**Background**

A network of teaching and field laboratories wants to scan microscope slides unattended. Its motorised microscopes are too few and too costly to repair. It needs a 3D-printed, inverted digital microscope with motorised stage and focus, which shows its picture on a screen.

**Goals**

- Scan at least 10 x 10 mm of a slide, and focus over at least 3 mm.
- Smallest step: 0.15 µm or finer at the stage, 0.1 µm or finer in focus.
- Hold position with the motors switched off.
- Survive 1,000 scans of the full area.
- Bear 10 N of hand pressure on the stage while a slide is changed.

**Constraints**

- 200 a year, at a works cost of €250 or less with optics, camera and computer.
- At most 150 x 150 x 215 mm without leads, and 650 g.
- Slides to ISO 8037, 75 x 25 x 1 mm.
- Objectives with RMS thread (20.32 mm x 36 per inch), 45 mm parfocal, for a 160 mm tube.
- The network's stock computer (85 x 56 mm, holes 58 x 49 mm) and camera board (25 x 24 mm, lens removed).
- One 5 V, 3 A supply.
- An existing lamp arm, up to 150 g, clamps on an upright dovetail rail: 22 mm across the face, 17 mm at the root, 4 mm deep, at least 30 mm long, its face 31 mm from the optical axis.
- Dry rooms, 10 to 35 °C.
- The maker is a small filament-printing workshop. It has no money for moulds, and one person assembles with hand tools.

# The design

**Moving without play**

The hard demand is a 0.15 µm step over 10 mm. A printed slideway sticks and then jumps. A bought roller stage moves well enough, but it would take much of the €250 and of the 650 g. So nothing slides: thin printed strips bend between thick blocks, in one piece with the frame.

The stage stands like a table on four legs, 60 mm between hinges. I aim for 6 mm each way, which leaves a margin over the 5 mm asked. Each leg leans by 6/60 = 0.1 rad. A strip 0.6 mm thick and 2.5 mm long then sees 0.6 x 0.1 / (2 x 2.5) = 1.2% strain, or 24 MPa in PETG at 2,000 MPa. PETG yields at about 45 MPa. The worst hinge, under a drive's column, sees an estimated 34 MPa in the far corners. Legs of 40 mm would take it to 34 x 60 / 40 = 51 MPa. A stubbier hinge, 0.75 x 1.5 mm, would reach 71 MPa there on my 60 mm legs.

Each leg is two posts, hinged to a bridge at the top and a block at the foot, so it can lean sideways as a parallelogram and tip inward as a whole. Two neighbouring legs carry 34 mm levers and work as bell cranks, one for X and one for Y. The other two follow, their posts tied by rungs every 10 mm.

For focus, two level links of 21 mm, one 30 mm above the other, carry the objective's carriage up and down without tilting it. The lower link runs on past its pivot as the lever of the third drive. That lever's end lies 9 mm below the pivot and 19.3 mm out, so it moves along a line 25° off the vertical, and I lean the drive by the same angle.

**Fitting the light path under the sample**

An objective for a 160 mm tube throws its image 150 mm below its shoulder, and the sample lies 45 mm above it. With the lamp rail's top 41 mm above the sample, that makes 236 mm before there is any base: too tall. A 50 mm tube lens just under the objective draws the image up. With 140 mm left to the original image, 1/(1/50 + 1/140) = 37 mm. The tube is therefore only 48.6 mm long below the shoulder.

It is black PLA, with a wedge that one M3 screw draws into a V in the carriage. A slot gives 2 mm of coarse focus either way. The focus drive stands in front of that screw, so a passage at 22° lets a long ball-end key past it.

The stage's hole is 40 mm wide. In a corner of the scan it is 8.5 mm off centre, which still leaves 20 − 8.5 − 10.5 = 1 mm round a 21 mm barrel. A separate black riser, 11 mm thick, carries the slide under two printed spring clips.

**Driving in tenths of a micron**

All three drives are alike. A cheap 5 V geared stepper, 4,096 half-steps a turn, turns an M3 x 25 bolt through 12 and 24 teeth. The bolt stays at one height while a brass nut climbs it in a printed column, and a hinge under the column lifts the lever. One half-step lifts the nut 0.5 mm / 8,192 = 61 nm. The stage moves 60/34 times that, less 5% that the hinges give: 103 nm. Focus moves 59 nm.

Without the gears the stage step would be 205 nm. Torque also argues for them. The column needs up to 37 N: an estimated 32 N from the return band and 5 N from the hinges. At a friction of 0.2 the thread takes 37 x 1.34 x 0.29 = 14 N mm and the washers 37 x 0.2 x 2.55 = 19 N mm. The motor gives 34 N mm, so direct drive would have only 1 to spare; through 2:1 it needs 17.

An O-ring, 30 x 2 mm, is doubled under a printed foot and hooked on the column. It pulls the nut down, so one flank of the thread is always loaded, and it holds the foot in place. The thread's slope is 0.06, well below its friction, so the position holds without current.

**Printing a body that bends**

At 200 a year a mould doesn't pay, and the undercuts round the hinges would forbid one anyway. The body is printed upright in white PETG, which bends further than PLA before it yields. Each hinge is two 0.3 mm layers lying level, so the beads run along the bend. Tunnels get 45° gables and the drive housings bridged roofs, because support inside them could not be pulled out. Where support is needed, under stage, rungs and upper link, it stands within reach of pliers.

Side by side, the two electronics boards need 56 + 54 = 110 mm. The 150 mm limit allows that, but the body needs a base only 105 mm deep, and there is height to spare. So I stack them in two white PLA tubs with 1.8 mm walls, printed open side up. The thin shells also keep the mass down. The motor board, drawn bare, is two-layer FR4 for a microcontroller module and two Darlington arrays, which switch twelve coils and the lamp.

Gears, pinions, feet, clips, riser, dovetail, tube and camera cover are small black PLA prints, each laid so that its working face or spring direction comes out well. The tube is tapped afterwards for the objective. Screws, nuts, washers, O-rings, steppers, lens, objective, camera and computer are bought.

**Putting it together**

The motor board goes into the lower tub. Lens, objective, camera and cover go on the tube, which is clamped into the body from below. Each drive follows: nut, washers, gear, bolt, foot, band, then the motor with its pinion. The riser is screwed on. The computer slides into the upper tub and the body is screwed on top. The leads are plugged into the open lower tub, and three screws from below close the stack. Clips, dovetail and outside plugs come last.

**What it meets, and where it is weak**

- Scan area: met, about 11.9 x 11.9 mm. Focus: met, 4 mm, of which following the stage's drop in the far corners leaves 3.4 (3 asked).
- Steps: met, 0.103 and 0.059 µm (0.15 and 0.1 allowed).
- Holding without current: met, by the self-locking thread.
- Size: met, 136 x 134 x 192 mm of 150 x 150 x 215. Mass: met, 550 g of 650.
- Slides: met, the clips spring up 1 mm over the glass. Computer: met, posts at 58 x 49 mm. Camera: met, seat 28 x 27 mm. Lamp rail: met, 22 mm wide, 17 at the root, 4 deep, 36.5 long, 31 from the axis; a 150 g arm causes 1.5 x 39 / 277 = 0.2 MPa.
- Objectives: thread and 45 mm length met, but in the corners of the scan the riser's 30 mm top hole passes only a nose up to 13 mm wide. Wider ones need a larger hole; the network must say if it uses any.
- Supply: met, 9 W of 15 W.
- Dry rooms: met, though nothing is sealed. 35 °C: to be tested, since PLA softens above 50 °C and the computer gives off 4 W inside the base. If it gets that warm, the tubs need vents or PETG.
- Hand pressure of 10 N: to be tested with the stage centred. If one leg takes it all, each post's 4 mm wide strip sees 5 x 1.25 / 0.24 = 26 MPa in bending, and some twist as well, because the load comes down 3 mm to one side of its middle. That twist is still to be worked out, and the strips widened if the total passes 45 MPa. At the end of travel the 26 MPa adds to 24 MPa, which makes 50 and passes yield, so this is missed there. Nothing catches a harder push: that needs stops under the stage, which aren't in the model yet. Slides must be changed with the stage centred, which the network has yet to accept. So the software drives the stage to the centre before it asks for a slide, after a power cut too. That takes up to a minute and a half. After a power cut it takes about four and a half, because nothing senses the stage's place and each column must first climb to its upper stop.
- 1,000 full scans: to be tested. The hinges under the X and Y columns bend about 6.3°, or 26 MPa. In PLA, at 3,500 MPa, I estimate 60 MPa at the edge of one hinge in the far corners, which is over its yield of about 50. That is why the body is PETG, which has about 2,000 MPa and yields at about 45, for 60 x 2,000 / 3,500 = 34 MPa. Fatigue at that stress must be calculated before release, and the hinges lengthened if it governs. Its bridged roofs and supports need a trial print. The software parks the stage centred.
- Cost: not costed. The one-piece printed guides, cheap steppers and standard bolts serve it. Prices, printer hours and assembly hours have yet to be totalled, against €250 and for 200 a year.
- Hand assembly without moulds: met.

Other prices paid: the stage moves on an arc and drops 0.3 mm at the end of an axis, which focus must follow. The gears' 0.3 mm backlash costs about 3 µm of stage movement on reversal, so the software approaches from one side. A full sweep takes 29 motor turns, about three minutes at 10 turns a minute. The sloping roof of the focus housing may need a scrape after printing.

design.py (build123d, millimetres) builds the pieces and their assembly, and ends with product, the parts list, where each made piece names the folder of its shop programs. Its other words: bodies: what moves as one, the first standing still; joins: how the copies of a body hold; joints: a tree, each at 0 in the pose drawn; couples: gears, screws, belts and cables; springs: their two ends; cables: drawn only; order: each copy with the way it comes from, and how far; show: about six seconds of the product at work; prop: only held or worked on; yearly: how many are made in a year; spec: the ratings, loads, sizes and flows of such a product; turn: leaves its place by turning; aside: pushed off its place meanwhile. Part 1 of 2:

FILE: design.py
"""Motorised flexure microscope: three geared steppers bend a one-piece printed body to scan and focus."""

from math import acos, cos, degrees, pi, radians, sin, tan

from build123d import *


# Hinges, legs and stage; heights in the body count from its underside, in whole layers
BODY_Z, LAYER = 75, 0.3
LAYER_STEP = 0.05  # what the layers of a slanted seat stand proud by
HINGE_T, HINGE_L, STAGE_HINGE_W, CRANK_HINGE_W = 0.6, 2.5, 10, 6
HINGE_GAP = 1.5  # between a post and its blocks; the rest of the hinge lies in an undercut
LEG_H, POST, BRIDGE_W, RUNG_PITCH = 60, 4, 12, 10
LADDER_FOOT, WEB_FOOT = 7.5, 22
STAGE_R, STAGE_FLAT, STAGE_T, STAGE_HOLE = 28, 15, 5.1, 40
LEG_R, PIVOT_R = STAGE_R + HINGE_L, STAGE_R + HINGE_L / 2
LEVER, LEVER_W, LEVER_H = 34, 10, 6
NUT_R = PIVOT_R + LEVER
STAGE_TRAVEL = 6  # each way
STAGE_GIVE, FOCUS_GIVE = 1.05, 1.02  # the hinges give, so a nut goes further than its lever's ratio asks
NUT_TRAVEL = STAGE_TRAVEL * LEVER / LEG_H * STAGE_GIVE
WALLS = [  # corners (x, y, height) of the fixed walls on one side of the diagonal
    [(-63, -12, 14), (-19.5, -22, 23), (-10, -24, 23), (10, -24, 15), (19, -24, 15), (24, -19, 15)],
    [(-19.5, -22, 23), (-23, -10, 23), (-24, 13, 22), (-34, 23, 22)],
    [(-60, 12, 14.5), (-42, 26, 20)],
]
SIDE_LUG, REAR_LUG, LUG_T = (-18, -30), (-60, 20), 2.1

# Focus linkage and rear platform, along the diagonal
CARRIAGE_Y, CARRIAGE_H, LINK, LINK_W = 23, 45, 21, 10
LINK_ZS = (9, 39)
ANCHOR_Y = CARRIAGE_Y + LINK + HINGE_L
FOCUS_TILT, FOCUS_DROP, BEAM_W, BEAM_H, ANCHOR_W = 25, 5, 8, 14, 24
KEY_SLANT = 22  # of the ball-end key that reaches the clamp screw past the focus drive
FOCUS_LEVER = LINK_ZS[0] / sin(radians(FOCUS_TILT))
FOCUS_NUT_Y = ANCHOR_Y - HINGE_L / 2 + FOCUS_LEVER * cos(radians(FOCUS_TILT))
FOCUS_TRAVEL = 2  # each way
FOCUS_NUT_TRAVEL = FOCUS_TRAVEL * FOCUS_LEVER / LINK * FOCUS_GIVE
PLATFORM_Z, PLATFORM_Y, PLATFORM_SCREWS = 66.9, 36.5, [(-20, 54), (20, 54)]

# Actuator: the screw is on z, and +y points away from the stage
HOUSING_W, HOUSING_D, HOUSING_H = 26, 19.5, 31.5
ROOM, CEILING_Z, CEILING_W = [(5, -8), (11, -3), (11, 3), (5, 8)], 28.5, 11
COLUMN_W, COLUMN_NECK, NUT_Z, HOOK_Z = 10, 12, 19.2, 17
OVERRUN = 0.25  # from the end of a column's travel to its stop
BAND_CORD, BAND_X, BAND_R, BAND_Z = 1.7, 6.3, 2.5, -11.5  # as stretched
FOOT_H, LUG_D, INSERT_L = 15, 9, 6
MODULE, GEAR_TEETH, PINION_TEETH, SHIFT, BACKLASH = 1.125, 24, 12, 0.2, 0.3
GEAR_CENTRES = MODULE * (GEAR_TEETH + PINION_TEETH) / 2
WASHER_T, GEAR_H, HEAD_SEAT = 0.5, 8.5, 6
GEAR_Z = HOUSING_H + 2 * WASHER_T
MOTOR_Z, MOTOR_D, MOTOR_H, SHAFT_OFFSET, EAR_PITCH, EAR_T = 45.6, 28, 19, 8, 35, 0.8  # 28BYJ-48 stepper
SHAFT_D, SHAFT_FLATS = 5, 3
MOTOR_SCREWS = [(s * EAR_PITCH / 2, GEAR_CENTRES - SHAFT_OFFSET) for s in (-1, 1)]

# Metric M3 fasteners, and the interference of push fits; a printed one also holds by its shape
M3, M3_CLEAR, M3_PITCH, NUT_AF, NUT_H = 3, 3.4, 0.5, 5.5, 2.4
PRESS = 0.04

# Riser, clips and slide
RISER_Z, RISER_H, RISER_SEAT, RISER_HOLE = BODY_Z + LEG_H + STAGE_T, 11, 6, 30
RISER_SCREWS = [Rot(0, 0, a) * Pos(6.5 * s, -23) for a, s in ((0, -1), (0, 1), (90, -1), (90, 1), (180, -1), (270, 1))]
RISER_NUT_Z = LEG_H + 1.2
CLIP_T, CLIP_W, CLIP_R, CLIP_SLOPE, CLIP_PAD, CLIP_PRELOAD = 2.5, 6.5, 8.3, 41, 3, 1
SLIDE = (75, 25, 1)  # ISO 8037 slide

# Optics; heights in the tube count from the objective's shoulder
PARFOCAL, RMS_D, RMS_PITCH, RMS_DEPTH = 45, 20.32, 25.4 / 36, 6.5  # RMS objective thread
SHOULDER_Z = RISER_Z + RISER_H - PARFOCAL
TUBE_D, WEDGE_Y, CLAMP_NUT_Y = 28, 18, 13.4
TUBE_L, LENS_D, LENS_T, LENS_Z = 48.6, 12.7, 3.5, -12
CAMERA_SCREWS, CAMERA_T, COVER_H = [(-10.5, 0), (10.5, 0)], 1, 4.2  # 25 x 24 camera board
CAMERA_SEAT, CAMERA_PLUG = [(14, -11), (14, 16)], (9, 12.5, 1.5)  # the sensor's plug: width, reach, height

# Bases and boards
FOOTPRINT = [(-55.6, -21), (29.5, -32.3), (34, -28.5), (42, 31), (9, 73), (-8, 73), (-48, 61), (-61, 48), (-73, 8), (-73, -9)]
RIM = [(-73, -9), (-63.5, -15.2), (-12, -42), (31, -40), (39.5, -31), (42, -12), *FOOTPRINT[3:-1]]
WALL, FLOOR, STACK_Z, SEAM_Z, RIM_Z = 1.8, 1.8, 27.9, 31.5, 77.1
STACK_SCREWS = [(-64, -7), (0, 65), (30, 37)]
STACK_SEAT, CARD_BAY = STACK_Z - 3.9, (16, 40)
BOARD_PLANE = Pos(-54.5, -16.5) * Rot(0, 0, -7.6)  # along the front wall
COMPUTER, COMPUTER_Z = (85, 56, 1.4), 33.3
COMPUTER_HOLES = [(3.5 + x, 3.5 + y) for x in (0, 58) for y in (0, 49)]  # 58 x 49 single-board pattern
POWER_X, VIDEO_X, USB_YS = 11.2, 26, (9, 27)
BOARD, BOARD_X, BOARD_Z = (66, 54, 1.6), 19, 6.6
BOARD_HOLES = [(x, y) for x in (4, BOARD[0] - 4) for y in (4, BOARD[1] - 4)]
MOTOR_SOCKETS, LINK_SOCKET = [(5, 18.5), (5, 35.5), (36, 49)], (51, 49)
SOCKET_PITCH, SOCKET_TOP = 2.5, BOARD[2] + 7
NOTCHES = [Pos(-65, 34.5) * Rot(0, 0, 73), Pos(-28, 67) * Rot(0, 0, 17)]  # for the motor leads; +y points outward

# Places
DIAGONAL = Rot(0, 0, 45)
SYMMETRY = Plane((0, 0, 0), z_dir=(1, 1, 0))
BODY = Pos(0, 0, BODY_Z)
BODY_SCREWS = [SIDE_LUG, REAR_LUG, *((-y, -x) for x, y in (SIDE_LUG, REAR_LUG))]
COLUMN_FEET = [Rot(0, 0, 90) * Pos(0, NUT_R), Pos(0, NUT_R), DIAGONAL * Pos(0, FOCUS_NUT_Y)]  # X, Y, focus
LEANS = [Location(), Location(), Rot(-FOCUS_TILT, 0, 0) * Pos(0, 0, -FOCUS_DROP)]
TRAVELS = [NUT_TRAVEL, NUT_TRAVEL, FOCUS_NUT_TRAVEL]
ACTUATORS = [foot * lean for foot, lean in zip(COLUMN_FEET, LEANS)]
HOUSINGS = [*ACTUATORS[:2], ACTUATORS[2] * Pos(0, 0, -LAYER_STEP)]
CLIPS = [DIAGONAL * Rot(0, 0, 45 * s) * Pos(0, -23.5, RISER_H) * Rot(0, 0, -55 * s) for s in (-1, 1)]
CAMERA_TURN = DIAGONAL.inverse()  # on the tube, so that the pixel rows follow the stage

CUT = Mode.SUBTRACT


def span(width):
    return -width / 2, width / 2


def block(xs, ys, zs, mode=Mode.ADD):
    """A box between two values on each axis."""
    with Locations(tuple(sum(v) / 2 for v in (xs, ys, zs))):
        Box(*(abs(b - a) for a, b in (xs, ys, zs)), mode=mode)


def pegs(spots, d, zs, mode=Mode.ADD):
    """Upright cylinders between two heights."""
    with Locations(*((x, y, sum(zs) / 2) for x, y in spots)):
        Cylinder(d / 2, zs[1] - zs[0], mode=mode)


def outline(points, radius=0, where=lambda v: True):
    with BuildSketch(mode=Mode.PRIVATE) as sketch:
        Polygon(*points, align=None)
        if radius:
            fillet(sketch.vertices().filter_by(where), radius)
    return sketch.sketch


def oval(length, width):
    with BuildSketch(mode=Mode.PRIVATE) as sketch:
        SlotOverall(length, width)
    return sketch.sketch


def hexagon(across_flats):
    with BuildSketch(mode=Mode.PRIVATE) as sketch:
        RegularPolygon(across_flats / 2, 6, major_radius=False)
    return sketch.sketch


def prism(sketch, zs, mode=Mode.ADD, at=Location()):
    extrude(at * Pos(0, 0, zs[0]) * sketch, zs[1] - zs[0], dir=Plane(at).z_dir, mode=mode)


def rib(points, xs, mode=Mode.ADD, at=Location()):
    """A side view (y, z) extruded between two values of x."""
    prism(outline(points), xs, mode, at * Plane.YZ.location)


def mirrored(points):
    """A whole outline from its right half."""
    return [*points, *((-x, y) for x, y in reversed(points))]


def turned(profile, mode=Mode.ADD):
    """A half section (r, z) revolved about z."""
    revolve(Plane.XZ * outline(profile), Axis.Z, mode=mode)


def spot(place):
    return place.position.X, place.position.Y


def stage_outline():
    return outline([spot(Rot(0, 0, a) * Pos(STAGE_R, y)) for a in range(0, 360, 90) for y in span(STAGE_FLAT)])


def tunnel(width, ys, zs):
    """A passage along y under a 45 degree gable, which needs no support."""
    gable = [(-width / 2, zs[0]), (width / 2, zs[0]), (width / 2, zs[1]), (0, zs[1] + width / 2), (-width / 2, zs[1])]
    prism(outline(gable), (-ys[1], -ys[0]), at=Plane.XZ.location)


def roof_steps(width, z, at=Location(), mode=Mode.ADD):
    """A slot and a square, one layer each, on which a roof is bridged round its screw hole"""
    for w, layers in ((width, 1), (M3_CLEAR, 2)):
        prism(outline(mirrored([(w / 2, y) for y in span(M3_CLEAR)])), (z, z + layers * LAYER), mode, at)


def nut_slot(reach):
    """The outline of a trap that an M3 nut slides into from +y."""
    return outline(mirrored([(0.1, -3.3), (NUT_AF / 2 + 0.1, -1.7), (NUT_AF / 2 + 0.1, reach)]))


def stage():
    heights = LEG_H, LEG_H + STAGE_T
    with BuildPart() as part:
        prism(stage_outline(), heights)
        pegs([(0, 0)], STAGE_HOLE, heights, CUT)
        pegs(map(spot, RISER_SCREWS), M3_CLEAR, heights, CUT)
        for place in RISER_SCREWS:  # the nuts slide in from the hole
            prism(nut_slot(8), (RISER_NUT_Z - 0.3, RISER_NUT_Z + NUT_H), CUT, place)
            roof_steps(NUT_AF + 0.2, RISER_NUT_Z + NUT_H, place, CUT)
    return part.part


def undercut(at, width):
    """Frees a hinge that lies along y over its whole length"""
    rib(mirrored([(HINGE_L / 2, 0), (HINGE_L / 2, HINGE_T + 0.3), (0.3, HINGE_T + HINGE_L / 2)]), span(width), CUT, at)


def leg(foot, driven):
    """Two posts hinged to a block below and a bridge above: a ladder, or a bell crank with its lever."""
    inner, side = BRIDGE_W / 2 + HINGE_GAP, (BRIDGE_W + HINGE_L) / 2
    rows = [(0, CRANK_HINGE_W), (foot - CRANK_HINGE_W, foot)] if driven else [(0, POST)]
    with BuildPart() as part:
        for s in (-1, 1):
            rib([(LEG_R, 0), (LEG_R + foot, 0), (LEG_R + POST, LEG_H + HINGE_T), (LEG_R, LEG_H + HINGE_T)], (s * inner, s * (inner + POST)))
            undercut(Pos(s * side, LEG_R) * Rot(0, 0, 90), 2 * foot)
            undercut(Pos(s * side, LEG_R, LEG_H + HINGE_T) * Rot(180, 0, 90), 2 * foot)
        block(span(BRIDGE_W), (LEG_R, LEG_R + foot), (0, LEVER_H if driven else POST))
        block(span(BRIDGE_W), (LEG_R, LEG_R + POST + 0.5), (LEG_H, LEG_H + STAGE_T))
        block(span(BRIDGE_W), (STAGE_R - 4, STAGE_R), (0, POST))
        for w, z in ((BRIDGE_W, 0), (STAGE_HINGE_W, LEG_H)):  # hinges to the frame and to the stage
            block(span(w), (STAGE_R, LEG_R), (z, z + HINGE_T))
        for ys, z in (((0, POST), LEG_H), *((row, 0) for row in rows)):  # sideways hinges
            block(span(2 * side + HINGE_L), [LEG_R + y for y in ys], (z, z + HINGE_T))
        if driven:
            end = NUT_R - HINGE_L / 2
            rib([(LEG_R, 0), (end, 0), (end, HINGE_T), (end - LEVER_H, LEVER_H), (LEG_R, LEVER_H)], span(LEVER_W))
        else:
            rung = outline(mirrored([(inner - 2, -0.8), (inner, -1.2), (inner, 1.2), (inner - 2, 0.8)]))  # flared at its roots
            for z in range(RUNG_PITCH, LEG_H, RUNG_PITCH):
                prism(rung, (z - 1, z - 1 + HINGE_T), at=Pos(0, LEG_R + 1.5))
    return part.part


def housing(brace):
    """An actuator's shell with its two motor lugs, before it is hollowed."""
    with BuildPart() as part:
        prism(oval(HOUSING_W, HOUSING_D), (-2, HOUSING_H))
        fillet(part.edges().group_by(Axis.Z)[-1], 1.2)
        for x, y in MOTOR_SCREWS:
            inward = Vector(-x, -y).normalized()
            with BuildSketch(Plane.XY.offset(MOTOR_Z - 12)) as lug:
                SlotCenterPoint(Vector(x, y) + inward * 3, (x, y), LUG_D)
            extrude(amount=9)
            slant = inward * 14 + Vector(0, 0, -brace)
            extrude(lug.sketch, slant.length, dir=slant)
        pegs(MOTOR_SCREWS, LUG_D, (MOTOR_Z - 3, MOTOR_Z))
    return part.part


def housing_room():
    """Room for column, screw, nut, gear and motor screws."""
    with BuildPart() as part:
        ceiling = [(x, y, CEILING_Z) for x in span(CEILING_W) for y in span(15)]
        ConvexPolyhedron([(x, y, z) for x, y in mirrored(ROOM) for z in (-2, CEILING_Z - CEILING_W / 2)] + ceiling)
        pegs([(0, 0)], M3_CLEAR, (0, HOUSING_H))
        pegs([(0, 0)], MODULE * GEAR_TEETH + 4.5, (HOUSING_H, PLATFORM_Z + 20))
        block(span(NUT_AF + 1), (0, HOUSING_D), (NUT_Z - 0.6, CEILING_Z))  # the nut goes in here
        pegs(MOTOR_SCREWS, 5, (MOTOR_Z - INSERT_L - 1, MOTOR_Z))
    return part.part


def stage_housing_openings():
    """The way in for the lever, the steps in the level roof, and the motor screws' holes, which open under the lugs."""
    with BuildPart() as part:
        tunnel(LEVER_W + 1.6, (-HOUSING_D / 2 - 1, 0), (0, COLUMN_NECK))
        roof_steps(CEILING_W, CEILING_Z)
        pegs(MOTOR_SCREWS, 4.2, (MOTOR_Z - 20, MOTOR_Z))
        for x, y in MOTOR_SCREWS:
            with BuildSketch(Plane.XY.offset(MOTOR_Z - 13)):
                SlotCenterPoint(Vector(x, y) * 1.1, (x, y), 4.2)
            extrude(amount=-7)
    return part.part


def column(lean, travel, hinge_width):
    """The nut column on its hinge, with two hooks for the band; it stops against the ceiling. Inside the housing"""
    half, seat = COLUMN_W / 2, BAND_R - BAND_CORD / 2
    with BuildPart() as head:
        block(span(COLUMN_W), span(COLUMN_W), (COLUMN_NECK, CEILING_Z - travel - OVERRUN))
        hook = [(half, COLUMN_NECK), (8.4, COLUMN_NECK + 3.4), (8.4, HOOK_Z + 3.5), (7.3, HOOK_Z + 3.5), (7.3, HOOK_Z), (half, HOOK_Z)]
        prism(outline(mirrored(hook)), span(2 * seat), at=Plane.XZ.location)
        with Locations((0, 0, HOOK_Z)):
            Cylinder(seat, 14.6, rotation=(0, 90, 0))
    with BuildPart() as trap:
        prism(nut_slot(half), (NUT_Z - 0.3, NUT_Z + NUT_H + LAYER_STEP))
        roof_steps(NUT_AF + 0.2, NUT_Z + NUT_H + LAYER_STEP)
        pegs([(0, 0)], M3_CLEAR, (GEAR_Z + HEAD_SEAT - 26 - travel, HOUSING_H))
    with BuildPart() as part:
        add(lean * head.part)
        neck = [(lean * Pos(x, y, COLUMN_NECK)).position for x in span(COLUMN_W) for y in span(COLUMN_W)]
        ConvexPolyhedron(neck + [(x, y, z) for x in span(hinge_width) for y in (HINGE_L / 2, half) for z in (0, 2 * HINGE_T)])
        block(span(hinge_width), span(HINGE_L), (0, HINGE_T))
        add(lean * trap.part, mode=CUT)
    return part.part


def platform():
    """The tower that anchors the focus links and carries the dovetail."""
    foot = outline(mirrored([(9.6, PLATFORM_Y), (16, 40), (16, 56), (9, 64)]), 4, lambda v: v.Y > 37)
    top = outline(mirrored([(9.6, PLATFORM_Y), (25, 52), (25, 57), (19, 63)]), 4, lambda v: v.Y > 37)
    with BuildPart() as part:
        prism(foot, (0, 22))
        loft([Pos(0, 0, 22) * foot, Pos(0, 0, CARRIAGE_H) * top], ruled=True)
        prism(top, (CARRIAGE_H, PLATFORM_Z))
        for s in (-1, 1):  # cheeks beside the focus gear
            rib([(56, CARRIAGE_H), (60, CARRIAGE_H), (66, CARRIAGE_H + 6), (66, PLATFORM_Z - 4), (62, PLATFORM_Z - 1), (56, PLATFORM_Z - 1)], (17 * s, 22 * s))
        pegs(PLATFORM_SCREWS, 4, (PLATFORM_Z - INSERT_L - 2, PLATFORM_Z), CUT)
    return part.part


def focus_room():
    """Room for the links, the focus lever and the key of the clamp screw"""
    with BuildPart() as part:
        tunnel(LINK_W + 4, (0, ANCHOR_Y), (0, CARRIAGE_H + 2))
        tunnel(ANCHOR_W + 2, (ANCHOR_Y - HINGE_L - 4.2, ANCHOR_Y), (0, BEAM_H + 1))
        tunnel(BEAM_W + 1.4, (0, FOCUS_NUT_Y + 2), (0, BEAM_H + 2))
        block(span(20), (0, CARRIAGE_Y - 1), (0, LUG_T))
        block(span(BEAM_W + 1.4), (0, FOCUS_NUT_Y + HOUSING_D), (0, LUG_T))
        tunnel(7.5, (0, 75), [SHOULDER_Z - BODY_Z + z for z in (-3.75, 2)])  # the screw and its washer go in straight
        socket = Pos(0, CARRIAGE_Y + 2.5, SHOULDER_Z - BODY_Z) * Rot(0, 0, -KEY_SLANT)
        prism(outline([(-2.25, -3.75), (2.25, -3.75), (2.25, 3.75), (-2.25, 8.25)]), (-45, 0), at=socket * Plane.XZ.location)
    return part.part


def focus_linkage():
    """The carriage with its V seat, on two equal links; the lower one runs on to the focus column."""
    front, back, end = CARRIAGE_Y + HINGE_L, ANCHOR_Y - HINGE_L, FOCUS_NUT_Y - HINGE_L / 2
    low, high = LINK_ZS
    with BuildPart() as part:
        prism(outline(mirrored([(2.5, WEDGE_Y + 0.5), (7, WEDGE_Y - 4), (9, WEDGE_Y - 4), (9, WEDGE_Y), (5, CARRIAGE_Y)])), (0, CARRIAGE_H))
        with BuildSketch(Plane.XZ):  # slot for coarse focus
            with Locations((0, SHOULDER_Z - BODY_Z)):
                SlotCenterToCenter(4, M3_CLEAR, rotation=90)
        extrude(amount=-CARRIAGE_Y, mode=CUT)
        block(span(LINK_W), (front, back), (high, CARRIAGE_H))
        block(span(LINK_W), (front, back), (0, BEAM_H))
        rib([(back - 2.5, 0), (back, 0), (back, BEAM_H), (back - 3, BEAM_H)], span(ANCHOR_W))
        rib([(back, 0), (end, 0), (end, HINGE_T), (end - BEAM_H, BEAM_H), (back, BEAM_H)], span(BEAM_W))
        block(span(LINK_W), (CARRIAGE_Y, front), (low, low + HINGE_T))
        for s in (-1, 1):  # hinges in pairs, which keep the carriage from turning
            block((s * 2.5, s * (LINK_W / 2 - 0.5)), (CARRIAGE_Y, ANCHOR_Y), (high, high + HINGE_T))
            block((s * (BEAM_W / 2 + 0.7), s * ANCHOR_W / 2), (back, ANCHOR_Y), (low, low + HINGE_T))
    return part.part


def frame_half():
    """Walls, floor and screw lugs on one side of the diagonal."""
    x, y = SIDE_LUG
    with BuildPart() as part:
        for wall in WALLS:
            for ends in zip(wall, wall[1:]):
                ConvexPolyhedron([(u + du, v + dv, z) for u, v, h in ends for du in span(2) for dv in span(2) for z in (0, h)])
        block((-48.5, -45.5), (18, 28), (0, LEVER_H + 0.6), CUT)  # gap under the rear wall
        pegs([(-21.5, -9)], 6, (0, 24))
        prism(outline([(-24, 13), (-23, -10), (-19.5, -22), (-10, -24), (19, -24), (21.5, -21.5), (-18, 18)]), (0, LUG_T))
        prism(outline([(1, -34.5), (4, -34.5), (4, -31), (1, -31)]), (0, 12), at=DIAGONAL)  # rib on the front corner
        rib([(y, 0), (y + 8, 0), (y + 8, 8), (y + 6, 8), (y, LUG_T)], (x - 4.5, x + 4.5))
        pegs([SIDE_LUG, REAR_LUG], 9, (0, LUG_T))
        prism(outline([REAR_LUG, (-64, 18), (-61, 12), (-49, 20), (-58, 24)]), (0, LUG_T))
        pegs([SIDE_LUG, REAR_LUG], 6.5, (LUG_T, 10), CUT)
        pegs([SIDE_LUG, REAR_LUG], M3_CLEAR, (0, LUG_T), CUT)
    return part.part


def make_main_body():
    with BuildPart() as part:
        add(frame_half())
        mirror(about=SYMMETRY)
        pegs([(0, 0)], TUBE_D + 10, (0, LUG_T), CUT)
        add([DIAGONAL * platform(), *(place * housing(brace) for place, brace in zip(HOUSINGS, (15, 15, 22)))])
        with Locations(*HOUSINGS):
            add(housing_room(), mode=CUT)
        with Locations(*COLUMN_FEET[:2]):
            add(stage_housing_openings(), mode=CUT)
        add(DIAGONAL * focus_room(), mode=CUT)
        split(bisect_by=Plane.XY)

        crank, ladder = leg(WEB_FOOT, driven=True), leg(LADDER_FOOT, driven=False)
        legs = [Rot(0, 0, 90 * k) * one for k, one in enumerate((crank, crank, ladder, ladder))]
        columns = [place * column(*rest) for place, *rest in zip(COLUMN_FEET, LEANS, TRAVELS, (LEVER_W, LEVER_W, BEAM_W))]
        add([stage(), *legs, DIAGONAL * focus_linkage(), *columns])
    return part.part

def make_foot(axis):
    """Closes a housing from below: its bar anchors the band and stops the column going down."""
    underside, depth = Plane(LEANS[axis].inverse()), TRAVELS[axis] + OVERRUN
    spigot, hollow = (offset(outline(mirrored(ROOM)), -inset, kind=Kind.INTERSECTION) for inset in (0.25, 1.45))
    with BuildPart() as pocket:
        prism(hollow, (-FOOT_H, FOOT_H))
        block(span(LEVER_W + 1.6), (-HOUSING_D, 0), (-FOOT_H, FOOT_H))
        split(bisect_by=underside.offset(-depth))
    with BuildPart() as channel:
        block(span(16), span(7.6), (-FOOT_H, FOCUS_DROP))
        bar = mirrored([(BAND_X - BAND_CORD / 2, BAND_Z + BAND_CORD / 2), (BAND_X - BAND_CORD / 2, FOOT_H)])
        prism(outline(bar, BAND_R - BAND_CORD / 2), span(7.6), CUT, Plane.XZ.location)
    with BuildPart() as part:
        prism(oval(HOUSING_W, HOUSING_D), (-FOOT_H, FOOT_H))
        split(bisect_by=underside, keep=Keep.BOTTOM)
        prism(spigot, (-FOOT_H, FOOT_H))
        split(bisect_by=underside.offset(2.6), keep=Keep.BOTTOM)
        add([pocket.part, channel.part], mode=CUT)
    return part.part


def gear_outline(teeth, shift):
    """Involute teeth at 20 degrees, the first on +x."""
    pitch = MODULE * teeth / 2
    base, root, tip = pitch * cos(radians(20)), pitch - MODULE * (1.25 - shift), pitch + MODULE * (1 + shift)
    involute = lambda r: tan(acos(base / r)) - acos(base / r)
    half = (MODULE * (pi / 2 + 2 * shift * tan(radians(20))) - BACKLASH / 2) / (2 * pitch) + involute(pitch)
    at = lambda r, a: (r * cos(a), r * sin(a))
    radii = [base + (tip - base) * (k / 4) ** 1.5 for k in range(5)]
    with BuildSketch(mode=Mode.PRIVATE) as sketch:
        with BuildLine():
            for k in range(teeth):
                a, step = 2 * pi * k / teeth, 2 * pi / teeth
                for s in (-1, 1):
                    Line(at(root, a + s * half), at(base, a + s * half))
                    Spline(*(at(r, a + s * (half - involute(r))) for r in radii))
                Line(*(at(tip, a + s * (half - involute(tip))) for s in (-1, 1)))
                Line(at(root, a + half), at(root, a + step - half))
        make_face()
    return sketch.sketch


def make_gear():
    top = MOTOR_Z - GEAR_Z - 0.5
    with BuildPart() as part:
        prism(gear_outline(GEAR_TEETH, -SHIFT), (0, GEAR_H))
        turned([(9.5, 0), (16, 0), (16, 6), (9.5, 0.6)], CUT)
        pegs([(0, 0)], 9.5, (GEAR_H, top))  # hub, just clear of the motor
        prism(hexagon(NUT_AF - PRESS), (HEAD_SEAT, top), CUT)  # bed for the bolt's head
        pegs([(0, 0)], 3.2, (0, HEAD_SEAT), CUT)
    return part.part


def make_pinion():
    with BuildPart() as part:
        pegs([(0, 0)], MODULE * (PINION_TEETH + 2.5), (-11.6, -10.8))
        prism(gear_outline(PINION_TEETH, SHIFT), (-10.8, -2), at=Rot(0, 0, 180 / PINION_TEETH))
        turned([(0, -4.2), (5.5, -4.2), (7, -2.7), (7, -2), (0, -2)])  # reaches over the gear, so the pinion can't drop off
        pegs([(0, 0)], SHAFT_D - PRESS, (-11.6, -2), CUT)
        for s in (-1, 1):  # flats for the stepper's shaft
            block(span(SHAFT_D), (s * (SHAFT_FLATS - PRESS) / 2, s * SHAFT_FLATS), (-11.6, -4.1))
    return part.part


def make_riser():
    with BuildPart() as part:
        prism(stage_outline(), (0, RISER_H))
        r, lip = STAGE_HOLE / 2, RISER_HOLE / 2  # wide below, for the barrel of a long objective
        turned([(0, 0), (r, 0), (r, RISER_H - 1 - r + lip), (lip, RISER_H - 1), (lip, RISER_H), (0, RISER_H)], CUT)
        for place in RISER_SCREWS:
            prism(oval(16.2, 6.2), (RISER_SEAT, RISER_H), CUT, place * Pos(0, -5) * Rot(0, 0, 90))
        pegs(map(spot, RISER_SCREWS), M3_CLEAR, (0, RISER_SEAT), CUT)
        pegs(map(spot, CLIPS), M3 + 1, (RISER_H - INSERT_L - 2, RISER_H), CUT)
    return part.part


def make_clip():
    """An arched spring, as printed: its toe lies unstrained on the empty riser, and the slide lifts it by the preload. A ball-end key reaches the screw under the arch."""
    slope, toe, sole = radians(CLIP_SLOPE), 2, SLIDE[2] - CLIP_PRELOAD
    arm = (CLIP_R * (1 + cos(slope)) - toe * (1 - cos(slope)) - sole) / sin(slope)
    with BuildPart() as part:
        with BuildSketch(Plane.YZ):
            with BuildLine():
                loop = JernArc((-2, CLIP_T / 2), (-1, 0), CLIP_R, -180 - CLIP_SLOPE)
                finger = PolarLine(loop @ 1, arm, -CLIP_SLOPE)
                tip = JernArc(finger @ 1, finger % 1, toe, 2 * CLIP_SLOPE)
                PolarLine(tip @ 1, 1, CLIP_SLOPE)
                offset(amount=CLIP_T / 2)
            make_face()
        extrude(amount=CLIP_W / 2, both=True)
        for s in (-1, 1):  # 30 degree ramps, under which the slide is pushed in from either side
            prism(outline([(s, sole), (s * (1 + 3 * cos(pi / 6)), sole + 1.5), (s * CLIP_W, sole - 1)]), (-30, -10), CUT, Plane.XZ.location)
        block(span(CLIP_W), (-3.2, 3), (0, CLIP_PAD))
        pegs([(0, 0)], M3_CLEAR, (0, CLIP_PAD), CUT)
    return part.part


def make_dovetail():
    """The upright on whose rail a condenser arm is clamped."""
    height, ledge, foot_t = 50.5, 14, 4
    foot = mirrored([(8, PLATFORM_Y + 0.5), (21, 51), (21, 57), (15, 59)])
    with BuildPart() as part:
        base = [(x, y, z) for x, y in foot for z in (0, foot_t)]
        ConvexPolyhedron(base + [(x, y, z) for x in span(26) for y, z in ((35, ledge), (35, height), (43, height))])
        ConvexPolyhedron(base + [(x, y, z) for x in span(26) for y, z in ((30, ledge), (36, ledge), (PLATFORM_Y, ledge - 7))])
        rib([(30, ledge), (30, 0), (PLATFORM_Y, 0), (PLATFORM_Y, ledge - 7)], span(42), CUT)  # room for the riser in the far corner of the scan
        prism(outline(mirrored([(11, 31), (11, 31.8), (8.5, 35)])), (ledge, height))
        pegs(PLATFORM_SCREWS, 9, (0, foot_t))
        pegs(PLATFORM_SCREWS, 10, (foot_t, height), CUT)
        pegs(PLATFORM_SCREWS, M3_CLEAR, (0, foot_t), CUT)
    return part.part


def make_optics_tube():
    """Holds objective, glued tube lens and camera in line; its wedge is drawn into the carriage's V."""
    seat, core = (LENS_D + 0.3) / 2, (RMS_D - RMS_PITCH) / 2  # printed at the RMS core size, then tapped
    width, reach, height = CAMERA_PLUG
    with BuildPart() as part:
        pegs([(0, 0)], TUBE_D, (-TUBE_L, 0))
        prism(outline(mirrored(CAMERA_SEAT), 2), (-TUBE_L, -TUBE_L + 4), at=CAMERA_TURN)
        prism(outline(mirrored([(8, 11.4), (8, WEDGE_Y - 5), (3, WEDGE_Y)])), (-TUBE_L, 0))
        prism(outline(mirrored([(8, 11.8), (8, WEDGE_Y - 5), (3, WEDGE_Y)])), (0, 4.4))
        turned([(0, 0), (0, -TUBE_L), (6.5, -TUBE_L), (seat - 1.2, LENS_Z),
                (seat, LENS_Z), (seat, LENS_Z + LENS_T), (core, -RMS_DEPTH), (core, 0)], CUT)  # bore
        block(span(NUT_AF + 0.2), (CLAMP_NUT_Y - 0.2, CLAMP_NUT_Y + NUT_H), (-3.4, 4.4), CUT)  # nut trap
        with Locations((0, WEDGE_Y - 2.8)):
            Cylinder(M3_CLEAR / 2, 6, rotation=(90, 0, 0), mode=CUT)
        with Locations(CAMERA_TURN):  # for the camera's inserts, and its sensor's tail and plug
            pegs(CAMERA_SCREWS, 3, (-TUBE_L, -TUBE_L + 6), CUT)
            half, eaves = width / 2 + 1, -TUBE_L + height + 0.5
            pocket = [(x, y, z) for x in (-half, half) for y in (0, reach + 1) for z in (-TUBE_L, eaves)]
            ConvexPolyhedron(pocket + [(0, y, eaves + half) for y in (0, reach + 1 - half)], mode=CUT)
    return part.part


def make_camera_cover():
    """A tray that presses the camera board to the tube, open toward the ribbon"""
    with BuildPart() as part:
        prism(outline(mirrored(CAMERA_SEAT), 2), (-COVER_H, 0))
        block(span(23), (-11, 13.5), (1.2 - COVER_H, 0), CUT)
        pegs(CAMERA_SCREWS, 5.4, (-COVER_H, 0))
        pegs(CAMERA_SCREWS, 2.4, (-COVER_H, 0), CUT)
    return part.part


def footprint(grow=0):
    rounded = outline(FOOTPRINT, 9, lambda v: max(-v.X, v.Y) > 70)
    with BuildSketch(mode=Mode.PRIVATE) as sketch:
        add(rounded)
        offset(amount=grow, kind=Kind.INTERSECTION)
    return sketch.sketch


def on_boards(spots, shift=0):
    return [spot(BOARD_PLANE * Pos(x + shift, y)) for x, y in spots]


def make_lower_base():
    with BuildPart() as room:
        prism(footprint(-WALL), (FLOOR, STACK_Z))
        with Locations(BOARD_PLANE):
            block((-30, WALL - 0.5), (CARD_BAY[0] - WALL, CARD_BAY[1] + WALL), (0, STACK_Z), CUT)
        pegs(STACK_SCREWS, 10, (0, STACK_Z), CUT)
        pegs(on_boards(BOARD_HOLES, BOARD_X), 6.5, (0, BOARD_Z), CUT)
    with BuildPart() as part:
        prism(footprint(), (0, STACK_Z - 4))
        loft([Pos(0, 0, STACK_Z - 4) * footprint(), Pos(0, 0, STACK_Z) * footprint(WALL)], ruled=True)
        prism(footprint(WALL), (STACK_Z, SEAM_Z))
        prism(footprint(0.25), (STACK_Z, SEAM_Z), CUT)
        add(room.part, mode=CUT)
        with Locations(BOARD_PLANE):
            block((10, 45.5), (-8, 0), (3.8, 19.8), CUT)
            block((-30, -0.5), CARD_BAY, (0, SEAM_Z), CUT)  # recess for a thumb under the memory card
        with Locations(*NOTCHES):
            block(span(10), span(10), (STACK_Z - 8, SEAM_Z), CUT)
        pegs(STACK_SCREWS, 6.4, (0, STACK_SEAT), CUT)  # the screws go in from below
        pegs(STACK_SCREWS, M3_CLEAR, (0, STACK_Z), CUT)
        pegs(on_boards(BOARD_HOLES, BOARD_X), 2.3, (BOARD_Z - 5.7, BOARD_Z), CUT)
    return part.part


def tub(grow, bottom):
    """The upper base's outside or inside: upright to the feet, then faceted out to the rim."""
    level = lambda points, z: [(v.X, v.Y, z) for v in offset(outline(points), grow, kind=Kind.INTERSECTION).vertices()]
    waist = BODY_Z - FOOT_H
    corners = level(FOOTPRINT, waist) + level(RIM, RIM_Z) + [min(level(RIM, RIM_Z - 4.5), key=lambda p: p[1]), (37 + grow, -29, waist + 3)]
    with BuildPart() as part:
        prism(footprint(grow), (bottom, waist))
        ConvexPolyhedron(corners)
    return part.part


def make_upper_base():
    outside, inside = tub(0, STACK_Z), tub(-WALL, STACK_Z + FLOOR)
    pads = [*zip(BODY_SCREWS, ((0, -12), (-16, 0), (16, 0), (0, 16))), ((28, -21), (14, 0))]
    with BuildPart() as room:
        add(inside)
        for (x, y), (dx, dy) in pads:  # brackets under the body
            square = [(x + u, y + v) for u in span(9) for v in span(9)]
            ConvexPolyhedron([(u + k * dx, v + k * dy, z) for u, v in square for k, z in ((0, BODY_Z), (0, BODY_Z - 9), (1, BODY_Z), (1, BODY_Z - 25))], mode=CUT)
        ConvexPolyhedron([(x, y, BODY_Z) for x, y in ((-62, -16), (-14, -22), (-14, -42))] + [(-14, -22, BODY_Z - 2), (-14, -42, BODY_Z - 22), (-62, -24, BODY_Z - 10)], mode=CUT)
        prism(outline(mirrored([(2.5, 58), (2.5, 80)])), (STACK_Z, BODY_Z - 15), CUT, DIAGONAL)  # stand for the focus foot
        pegs(on_boards(COMPUTER_HOLES), 6, (STACK_Z, COMPUTER_Z), CUT)
        pegs(STACK_SCREWS, 8.5, (STACK_Z, STACK_Z + INSERT_L + 1.2), CUT)
    with BuildPart() as part:
        add(outside)
        add(room.part, mode=CUT)
        for place in HOUSINGS:
            prism(oval(HOUSING_W + 1, HOUSING_D + 1), (-FOOT_H, 20), CUT, BODY * place)
        for place in COLUMN_FEET[:2]:
            rib([(1, -FOOT_H), (15, -FOOT_H), (15, 5), (-1, 5), (-1, -1.5), (1, -1.5)], span(36), CUT, BODY * place)
        with Locations(BOARD_PLANE):
            block((4, 50.5), (-8, 0), (SEAM_Z, 46.2), CUT)
            block((COMPUTER[0], 100), (-1.5, COMPUTER[1] + 0.5), (SEAM_Z, 53.1), CUT)  # the computer slides in here
            block((-30, -0.5), CARD_BAY, (STACK_Z, 51), CUT)  # finger and thumb reach the memory card here
            block((2, 18), (58.5, 65.5), (STACK_Z, COMPUTER_Z), CUT)  # for the lead to the motor board
        pegs(BODY_SCREWS, M3 + 1, (BODY_Z - INSERT_L - 1, BODY_Z), CUT)
        pegs([SIDE_LUG], 2.5, (BODY_Z - FOOT_H, BODY_Z), CUT)
        pegs(STACK_SCREWS, M3 + 1, (STACK_Z, STACK_Z + INSERT_L + 1.2), CUT)
        pegs(on_boards(COMPUTER_HOLES), 1.75, (STACK_Z, COMPUTER_Z), CUT)
    return part.part


def make_motor_board():
    with BuildPart() as part:
        block((0, BOARD[0]), (0, BOARD[1]), (0, BOARD[2]))
        pegs(BOARD_HOLES, 3.2, (0, BOARD[2]), CUT)
    return part.part


# Bought parts

def make_motor():
    with BuildPart() as part:
        pegs([(0, -SHAFT_OFFSET)], MOTOR_D, (0, MOTOR_H))
        fillet(part.edges().group_by(Axis.Z)[-1], 1.2)
        with Locations((0, -SHAFT_OFFSET, 0.4)), PolarLocations(MOTOR_D / 2, 6, 60):  # staking marks
            Box(1, 2, 0.8, mode=CUT)
        prism(oval(EAR_PITCH + 7, 7), (0, EAR_T), at=Pos(0, -SHAFT_OFFSET))
        pegs([(x, -SHAFT_OFFSET) for x in span(EAR_PITCH)], 4.2, (0, EAR_T), CUT)
        pegs([(0, 0)], 9, (-1.5, 0))
        pegs([(0, 0)], 5.1, (-1.5, 4), CUT)
    return part.part


def make_motor_cover():
    with BuildPart() as part:
        rib([(-SHAFT_OFFSET - y, z) for y, z in ((10, 0), (17, 0), (17, 15.5), (15, 17), (10, 17))], span(14.6))
        pegs([(0, -SHAFT_OFFSET)], MOTOR_D, (0, MOTOR_H), CUT)
    return part.part


def make_motor_shaft():
    with BuildPart() as part:
        pegs([(0, 0)], SHAFT_D, (-10, 4))
        for s in (-1, 1):
            block(span(SHAFT_D), (s * SHAFT_FLATS / 2, s * SHAFT_FLATS), (-10, -4), CUT)
    return part.part


def make_band():
    """A 30 x 2 O-ring, doubled under the foot's bar and stretched to the two hooks."""
    with BuildPart() as part:
        with BuildLine() as path:
            for y in span(2 * BAND_R):
                FilletPolyline((-BAND_X, y, HOOK_Z), (-BAND_X, y, BAND_Z), (BAND_X, y, BAND_Z), (BAND_X, y, HOOK_Z), radius=BAND_R)
            for x in span(2 * BAND_X):
                ThreePointArc((x, -BAND_R, HOOK_Z), (x, 0, HOOK_Z + BAND_R), (x, BAND_R, HOOK_Z))
        loop = path.wire()
        with BuildSketch(Plane(loop @ 0, z_dir=loop % 0)):
            Circle(BAND_CORD / 2)
        sweep(path=loop)
    return part.part


def make_objective():
    with BuildPart() as part:
        turned([(0, -1), (6, -1), (6, -4.5), (RMS_D / 2, -4.5), (RMS_D / 2, 0), (11, 0), (11, 3), (10.3, 3), (10.3, 4), (11.5, 4), (11.5, 11), (10.3, 11),
                (10.3, 12), (11, 12), (11, 14.7), (10, 14.7), (10, 15.3), (10.5, 15.3), (10.5, 26), (6, 31), (6, 36.5), (4.5, 38), (3, 38), (3, 37.5), (0, 37.5)])
        with Locations((0, 0, 7.5)), PolarLocations(11.8, 30):  # grip
            Cylinder(0.7, 7, mode=CUT)
    return part.part


def make_tube_lens():
    with BuildPart() as part:
        pegs([(0, 0)], LENS_D, (0, LENS_T))
    return part.part


def make_camera():
    with BuildPart() as part:
        block(span(25), (-9.5, 14.5), (-CAMERA_T, 0))
        block(span(8.5), span(8.5), (0, 3))
        block(span(CAMERA_PLUG[0]), (4, CAMERA_PLUG[1]), (0, CAMERA_PLUG[2]))
        block(span(20), (-9.5, -4), (-CAMERA_T - 2.5, -CAMERA_T))
        pegs([(x, y + k) for x, y in CAMERA_SCREWS for k in (0, 12.5)], 2.2, (-CAMERA_T, 0), CUT)
    return part.part


def make_computer():
    """The board's top face is z = 0."""
    length, width, thickness = COMPUTER
    with BuildPart() as part:
        prism(outline([(0, 0), (length, 0), (length, width), (0, width)], 3), (-thickness, 0))
        pegs(COMPUTER_HOLES, 2.7, (-thickness, 0), CUT)
        block((-2.5, 12.5), (22.5, 33.5), (-thickness - 1, -thickness))  # memory card
        block((7, 58), (50, 55), (0, 8.5))  # header
        block((22, 37), (25, 40), (0, 2.4))  # processor
        block((45, 48), (1, 22), (0, 5.5))  # camera socket
        block((50.5, 57.5), (0, 14), (0, 6))  # audio socket
        block((66, 87), (38, 54), (0, 13.5))  # network socket
        for x, w in ((POWER_X, 8.3), (VIDEO_X, 6), (39.5, 6)):  # USB-C and two micro HDMI sockets
            block((x - w / 2 - 0.4, x + w / 2 + 0.4), (-1, 6.5), (0, 3.2))
            block((x - w / 2, x + w / 2), (-1, 5.5), (0.4 + PRESS / 2, 2.8 - PRESS / 2), CUT)
        for y in USB_YS:  # USB-A sockets, two high
            block((70, 87), (y - 6.6, y + 6.6), (0, 16))
            for z in (1.5, 10):
                block((78, 87), (y - 6, y + 6), (z + PRESS / 2, z + 4.5 - PRESS / 2), CUT)
    return part.part


def make_plug(tongue, grip):
    """A moulded plug that points along +y; tongue and grip are (width, length, height)."""
    with BuildPart() as part:
        block(span(grip[0]), (-grip[1], 0), span(grip[2]))
        fillet(part.edges().filter_by(Axis.Y), 1.5)
        chamfer(part.edges().group_by(Axis.Y)[0], 0.8)
        block(span(tongue[0]), (0, tongue[1]), span(tongue[2]))
        for d, start, end in ((5.6, 0, 6.5), (7, 0, 2.4), (6.6, 3.2, 5.4)):  # strain relief
            with Locations((0, -grip[1] - (start + end) / 2)):
                Cylinder(d / 2, end - start, rotation=(90, 0, 0))
    return part.part


def make_slide():
    with BuildPart() as part:
        block(span(SLIDE[0]), span(SLIDE[1]), (0, SLIDE[2]))
    return part.part


def make_cap_screw(d, length):
    head, key = {2: (3.8, 1.5), 3: (5.5, 2.5), 4: (7, 3)}[d]
    with BuildPart() as part:
        pegs([(0, 0)], head, (0, d))
        chamfer(part.edges().group_by(Axis.Z)[-1], d / 10)
        pegs([(0, 0)], d, (-length, 0))
        prism(hexagon(key), (0.45 * d, d), CUT)
    return part.part


def make_lead_screw():
    with BuildPart() as part:
        prism(hexagon(NUT_AF), (0, 2))
        pegs([(0, 0)], M3, (-25, 0))
    return part.part


def make_nut():
    with BuildPart() as part:
        prism(hexagon(NUT_AF), (0, NUT_H))
        pegs([(0, 0)], M3, (0, NUT_H), CUT)
    return part.part


def make_tapping_screw(d, length):
    with BuildPart() as part:
        turned([(0, -length), (0.1 * d, -length), (d / 2, 0.8 * d - length), (d / 2, 0), (0.95 * d, 0), (0.95 * d, 0.48 * d), (0.6 * d, 0.8 * d), (0, 0.8 * d)])
    return part.part


def make_insert(d, length=INSERT_L):
    with BuildPart() as part:
        pegs([(0, 0)], d + 1, (-length, 0))
        pegs([(0, 0)], d, (-length, 0), CUT)
    return part.part


def make_washer():
    with BuildPart() as part:
        pegs([(0, 0)], 7, (0, WASHER_T))
        pegs([(0, 0)], 3.2, (0, WASHER_T), CUT)
    return part.part


axes = [BODY * place for place in ACTUATORS]
motors = [place * Pos(0, GEAR_CENTRES, MOTOR_Z) for place in axes]
riser = Pos(0, 0, RISER_Z)
upright = BODY * DIAGONAL * Pos(0, 0, PLATFORM_Z)
optics = Pos(0, 0, SHOULDER_Z) * DIAGONAL
camera = optics * Pos(0, 0, -TUBE_L) * CAMERA_TURN
computer = BOARD_PLANE * Pos(0, 0, COMPUTER_Z + COMPUTER[2])
board = BOARD_PLANE * Pos(BOARD_X, 0, BOARD_Z)
front_plugs = [computer * Pos(x, -1.5, 1.6) for x in (POWER_X, VIDEO_X)]
side_plugs = [computer * Pos(88.5, y, 3.75) * Rot(0, 0, 90) for y in USB_YS]

if __name__ == "__main__":
    foot, gear, pinion, clip = make_foot(0), make_gear(), make_pinion(), make_clip()
    motor, motor_cover, shaft, band = make_motor(), make_motor_cover(), make_motor_shaft(), make_band()
    lead_screw, nut, washer, usb_plug = make_lead_screw(), make_nut(), make_washer(), make_plug((12, 10, 4.5), (15, 16.5, 7.5))
    m2, m4, insert = make_cap_screw(2, 10), make_cap_screw(4, 6), make_insert(M3)
    m3_8, m3_10 = make_cap_screw(3, 8), make_cap_screw(3, 10)
    assembly = Compound(children=[
        Location() * make_lower_base(),  # Lower base-1
        Location() * make_upper_base(),  # Upper base-1
        BODY * make_main_body(),  # Main body-1
        *[place * foot for place in axes[:2]],  # Foot
        axes[2] * make_foot(2),  # Focus foot-1
        *[place * band for place in axes],  # Band
        *[place * Pos(0, 0, NUT_Z) * Rot(0, 0, 90) * nut for place in axes],  # Drive nut
        *[place * Pos(0, 0, HOUSING_H + z) * washer for place in axes for z in (0, WASHER_T)],  # Washer
        *[place * Pos(0, 0, GEAR_Z) * gear for place in axes],  # Gear
        *[place * Pos(0, 0, GEAR_Z + HEAD_SEAT) * lead_screw for place in axes],  # Lead screw
        *[place * motor for place in motors],  # Motor
        *[place * motor_cover for place in motors],  # Motor cover
        *[place * shaft for place in motors],  # Motor shaft
        *[place * pinion for place in motors],  # Pinion

        *[place * Pos(x, y, MOTOR_Z) * make_insert(4) for place in axes for x, y in MOTOR_SCREWS],  # Motor insert
        *[place * Pos(x, y, MOTOR_Z + EAR_T) * m4 for place in axes for x, y in MOTOR_SCREWS],  # Motor screw
        optics * make_optics_tube(),  # Optics tube-1
        optics * make_objective(),  # Objective-1
        optics * Pos(0, 0, LENS_Z) * make_tube_lens(),  # Tube lens-1
        optics * Pos(0, CLAMP_NUT_Y) * Rot(-90, 0, 90) * nut,  # Clamp nut-1
        optics * Pos(0, CARRIAGE_Y) * Rot(-90, 0, 0) * washer,  # Clamp washer-1
        optics * Pos(0, CARRIAGE_Y + WASHER_T) * Rot(-90, 0, 0) * m3_10,  # Clamp screw-1
        *[camera * Pos(x, y) * Rot(180, 0, 0) * make_insert(2, 4) for x, y in CAMERA_SCREWS],  # Camera insert
        camera * make_camera(),  # Camera-1
        camera * Pos(0, 0, -CAMERA_T) * make_camera_cover(),  # Camera cover-1
        *[camera * Pos(x, y, -CAMERA_T - COVER_H) * Rot(180, 0, 0) * m2 for x, y in CAMERA_SCREWS],  # Camera screw
        *[riser * place * clip for place in CLIPS],  # Clip
        riser * make_riser(),  # Riser-1
        *[riser * place * Pos(0, 0, RISER_SEAT) * m3_10 for place in RISER_SCREWS],  # Riser screw
        *[BODY * place * Pos(0, 0, RISER_NUT_Z) * Rot(0, 0, 90) * nut for place in RISER_SCREWS],  # Riser nut
        *[riser * place * insert for place in CLIPS],  # Clip insert
        *[riser * place * Pos(0, 0, CLIP_PAD) * m3_8 for place in CLIPS],  # Clip screw
        riser * DIAGONAL * Pos(4, 2.8, RISER_H) * make_slide(),  # Slide-1
        *[upright * Pos(x, y) * insert for x, y in PLATFORM_SCREWS],  # Dovetail insert
        upright * make_dovetail(),  # Dovetail-1
        *[upright * Pos(x, y, 4) * m3_10 for x, y in PLATFORM_SCREWS],  # Dovetail screw
        *[BODY * Pos(x, y) * insert for x, y in BODY_SCREWS],  # Base insert
        *[BODY * Pos(x, y, LUG_T) * m3_8 for x, y in BODY_SCREWS],  # Body screw
        *[Pos(x, y, STACK_Z) * Rot(180, 0, 0) * insert for x, y in STACK_SCREWS],  # Stack insert
        *[Pos(x, y, STACK_SEAT) * Rot(180, 0, 0) * m3_10 for x, y in STACK_SCREWS],  # Base screw
        board * make_motor_board(),  # Motor board-1
        *[board * Pos(x, y, BOARD[2]) * make_tapping_screw(2.9, 6.5) for x, y in BOARD_HOLES],  # Board screw
        computer * make_computer(),  # Computer-1
        *[computer * Pos(x, y) * make_tapping_screw(2.2, 6.5) for x, y in COMPUTER_HOLES],  # Computer screw
        front_plugs[0] * make_plug((8.3, 7, 2.4), (11, 18, 6.5)),  # Power plug-1
        front_plugs[1] * make_plug((6, 7, 2.4), (11.5, 16.5, 7)),  # Video plug-1
        *[place * usb_plug for place in side_plugs],  # USB plug
    ])


def copies(name, count):
    return [f"{name}-{k + 1}" for k in range(count)]


def point(place, *at):
    return tuple((place * Pos(*at)).position)


def way(place, *direction):
    return tuple(Vector(point(place, *direction)) - place.position)


def put(names, direction=(0, 0, 1), travel=30):
    return {"put": [names] if isinstance(names, str) else names, "from": direction, "travel": travel}


def fit_actuator(n, place):
    up, down = way(place, 0, 0, 1), way(place, 0, 0, -1)
    return [
        put([f"Motor insert-{2 * n - 1}", f"Motor insert-{2 * n}"], up, 20),
        put(f"Drive nut-{n}", way(place, 0, 1, 0), 15), put(f"Washer-{2 * n - 1}", up, 5), put(f"Washer-{2 * n}", up, 5),
        put(f"Gear-{n}", up), put(f"Lead screw-{n}", up), put(FEET[n - 1], down, 15),
        {"put": [f"Band-{n}"], "in_place": "threaded"},  # laid round the foot's bar and pushed up onto the hooks with a fork
        {"group": f"motor {n}", "steps": [{"put": [f"Motor-{n}", f"Motor cover-{n}", f"Motor shaft-{n}"]}, put(f"Pinion-{n}", down, 12)]},
        put(f"@motor {n}", way(place, 0, 1, 0), 35), put([f"Motor screw-{2 * n - 1}", f"Motor screw-{2 * n}"], up, 22)]


def cable(d, finish, *stations, body="frame"):
    """A cable through stations (place, point, direction); its first end is on the body."""
    return {"d": d, "finish": finish,
            "through": [["frame" if k else body, point(place, *at), way(place, *along)] for k, (place, at, along) in enumerate(stations)]}


def cores(colours, *stations):
    """Wires that run side by side; a station is (place, point, direction, step from wire to wire)."""
    return [cable(1.2, f"{colour} plastic", *((place, Vector(at) + Vector(step) * (k - (len(colours) - 1) / 2), along) for place, at, along, step in stations))
            for k, colour in enumerate(colours)]


def motor_lead(axis, side, notch, *slack):
    """From a motor's cover, down the outside, and through a notch of the lower base to the board."""
    x, y = MOTOR_SOCKETS[axis]
    across, pins = (1.3, 0, 0), (0, -SOCKET_PITCH, 0) if axis < 2 else (SOCKET_PITCH, 0, 0)
    return cores(("blue", "#e878a0", "yellow", "orange", "red"),
                 (motors[axis], (0, -SHAFT_OFFSET - 17, 12), (0, -1, 0), across), (motors[axis], (17 * side, -27, -4), (side, 1, -4), across),
                 (notch, (0, 2.5, BODY_Z + 4), DOWN, across), (notch, (0, 2.5, SEAM_Z + 2), DOWN, across), (notch, (0, -3, STACK_Z - 5), (0, -1, 0), across),
                 *slack, (board, (x - 8, y + 2, 15), (1, -0.3, 0), (0, 1.3, 0)), (board, (x, y, SOCKET_TOP), DOWN, pins))


def motor_turn(nut_lift):
    return nut_lift / M3_PITCH * 360 * GEAR_TEETH / PINION_TEETH


AXES = list(zip((1, 2, 3), ("x", "y", "z"), axes, TRAVELS))
FEET, DOWN = ["Foot-1", "Foot-2", "Focus foot-1"], (0, 0, -1)
Y_ARC = 1500
Y_SWING = degrees(STAGE_TRAVEL / Y_ARC)
STEPPER = "geared stepper 28BYJ-48 5 V 1 W"
product = {
    "name": "Motorised flexure microscope",
    "yearly": 200,
    "pieces": {
        "Main body": {"folder": "main_body", "material": "PETG", "finish": "white plastic"},  # PLA would yield at the column hinges
        **{name: {"folder": name.lower().replace(" ", "_"), "material": "PLA", "finish": f"{colour} plastic"} for colour, names in (
            ("white", ("Upper base", "Lower base")),
            ("black", ("Foot", "Focus foot", "Gear", "Pinion", "Riser", "Clip", "Dovetail", "Optics tube", "Camera cover"))) for name in names},
        "Motor board": {"folder": "motor_board", "material": "FR4", "finish": "green plastic"},
        "Motor": {"bought": STEPPER, "finish": "zinc steel", "grams": 32},
        "Motor cover": {"bought": STEPPER, "finish": "#1446b4 plastic", "grams": 1},
        "Motor shaft": {"bought": STEPPER, "finish": "brass", "grams": 2},
        "Band": {"bought": "O-ring 30 x 2", "material": "rubber FKM", "finish": "black rubber"},
        "Lead screw": {"bought": "ISO4017 M3x25", "finish": "stainless steel"},
        "Drive nut": {"bought": "ISO4032 M3", "material": "brass C360", "finish": "brass"},
        **{name: {"bought": "ISO7089 M3", "finish": "stainless steel"} for name in ("Washer", "Clamp washer")},
        "Clamp nut": {"bought": "ISO4032 M3"},
        "Riser nut": {"bought": "ISO4032 M3"},
        "Motor insert": {"bought": "INSERT M4x6"},
        "Camera insert": {"bought": "INSERT M2x4"},
        **{name: {"bought": "INSERT M3x6"} for name in ("Dovetail insert", "Clip insert", "Base insert", "Stack insert")},
        **{f"{use} screw": {"bought": f"ISO4762 {size}", "finish": "stainless steel"} for use, size in (
            ("Motor", "M4x6"), ("Clamp", "M3x10"), ("Camera", "M2x10"), ("Riser", "M3x10"), ("Clip", "M3x8"),
            ("Dovetail", "M3x10"), ("Body", "M3x8"), ("Base", "M3x10"))},
        "Board screw": {"bought": "TAPPING 2.9x6.5"},
        "Computer screw": {"bought": "TAPPING 2.2x6.5"},
        "Objective": {"bought": "microscope objective 10x 0.25, RMS thread, 45 mm parfocal", "finish": "chrome", "grams": 55,
                      "threads": [{"male": True, "d": RMS_D, "pitch": RMS_PITCH, "from": [0, 0, 0], "to": [0, 0, -4.5]}]},
        "Tube lens": {"bought": "achromatic lens 12.7 mm, f 50 mm", "material": "glass", "finish": "clear"},
        "Slide": {"bought": "microscope slide 75 x 25 x 1", "material": "glass", "finish": "clear", "prop": True},
        "Camera": {"bought": "camera module 8 MP, lens removed, with ribbon", "finish": "green plastic", "grams": 3},
        "Computer": {"bought": "single-board computer 85 x 56, 5 V 4 W", "finish": "#1d4a2c plastic", "grams": 46},
        "Power plug": {"bought": "USB-C lead of a 5 V 3 A supply", "finish": "black plastic"},
        "Video plug": {"bought": "micro HDMI lead", "finish": "black plastic"},
        "USB plug": {"bought": "USB-A lead", "finish": "black plastic"},
    },
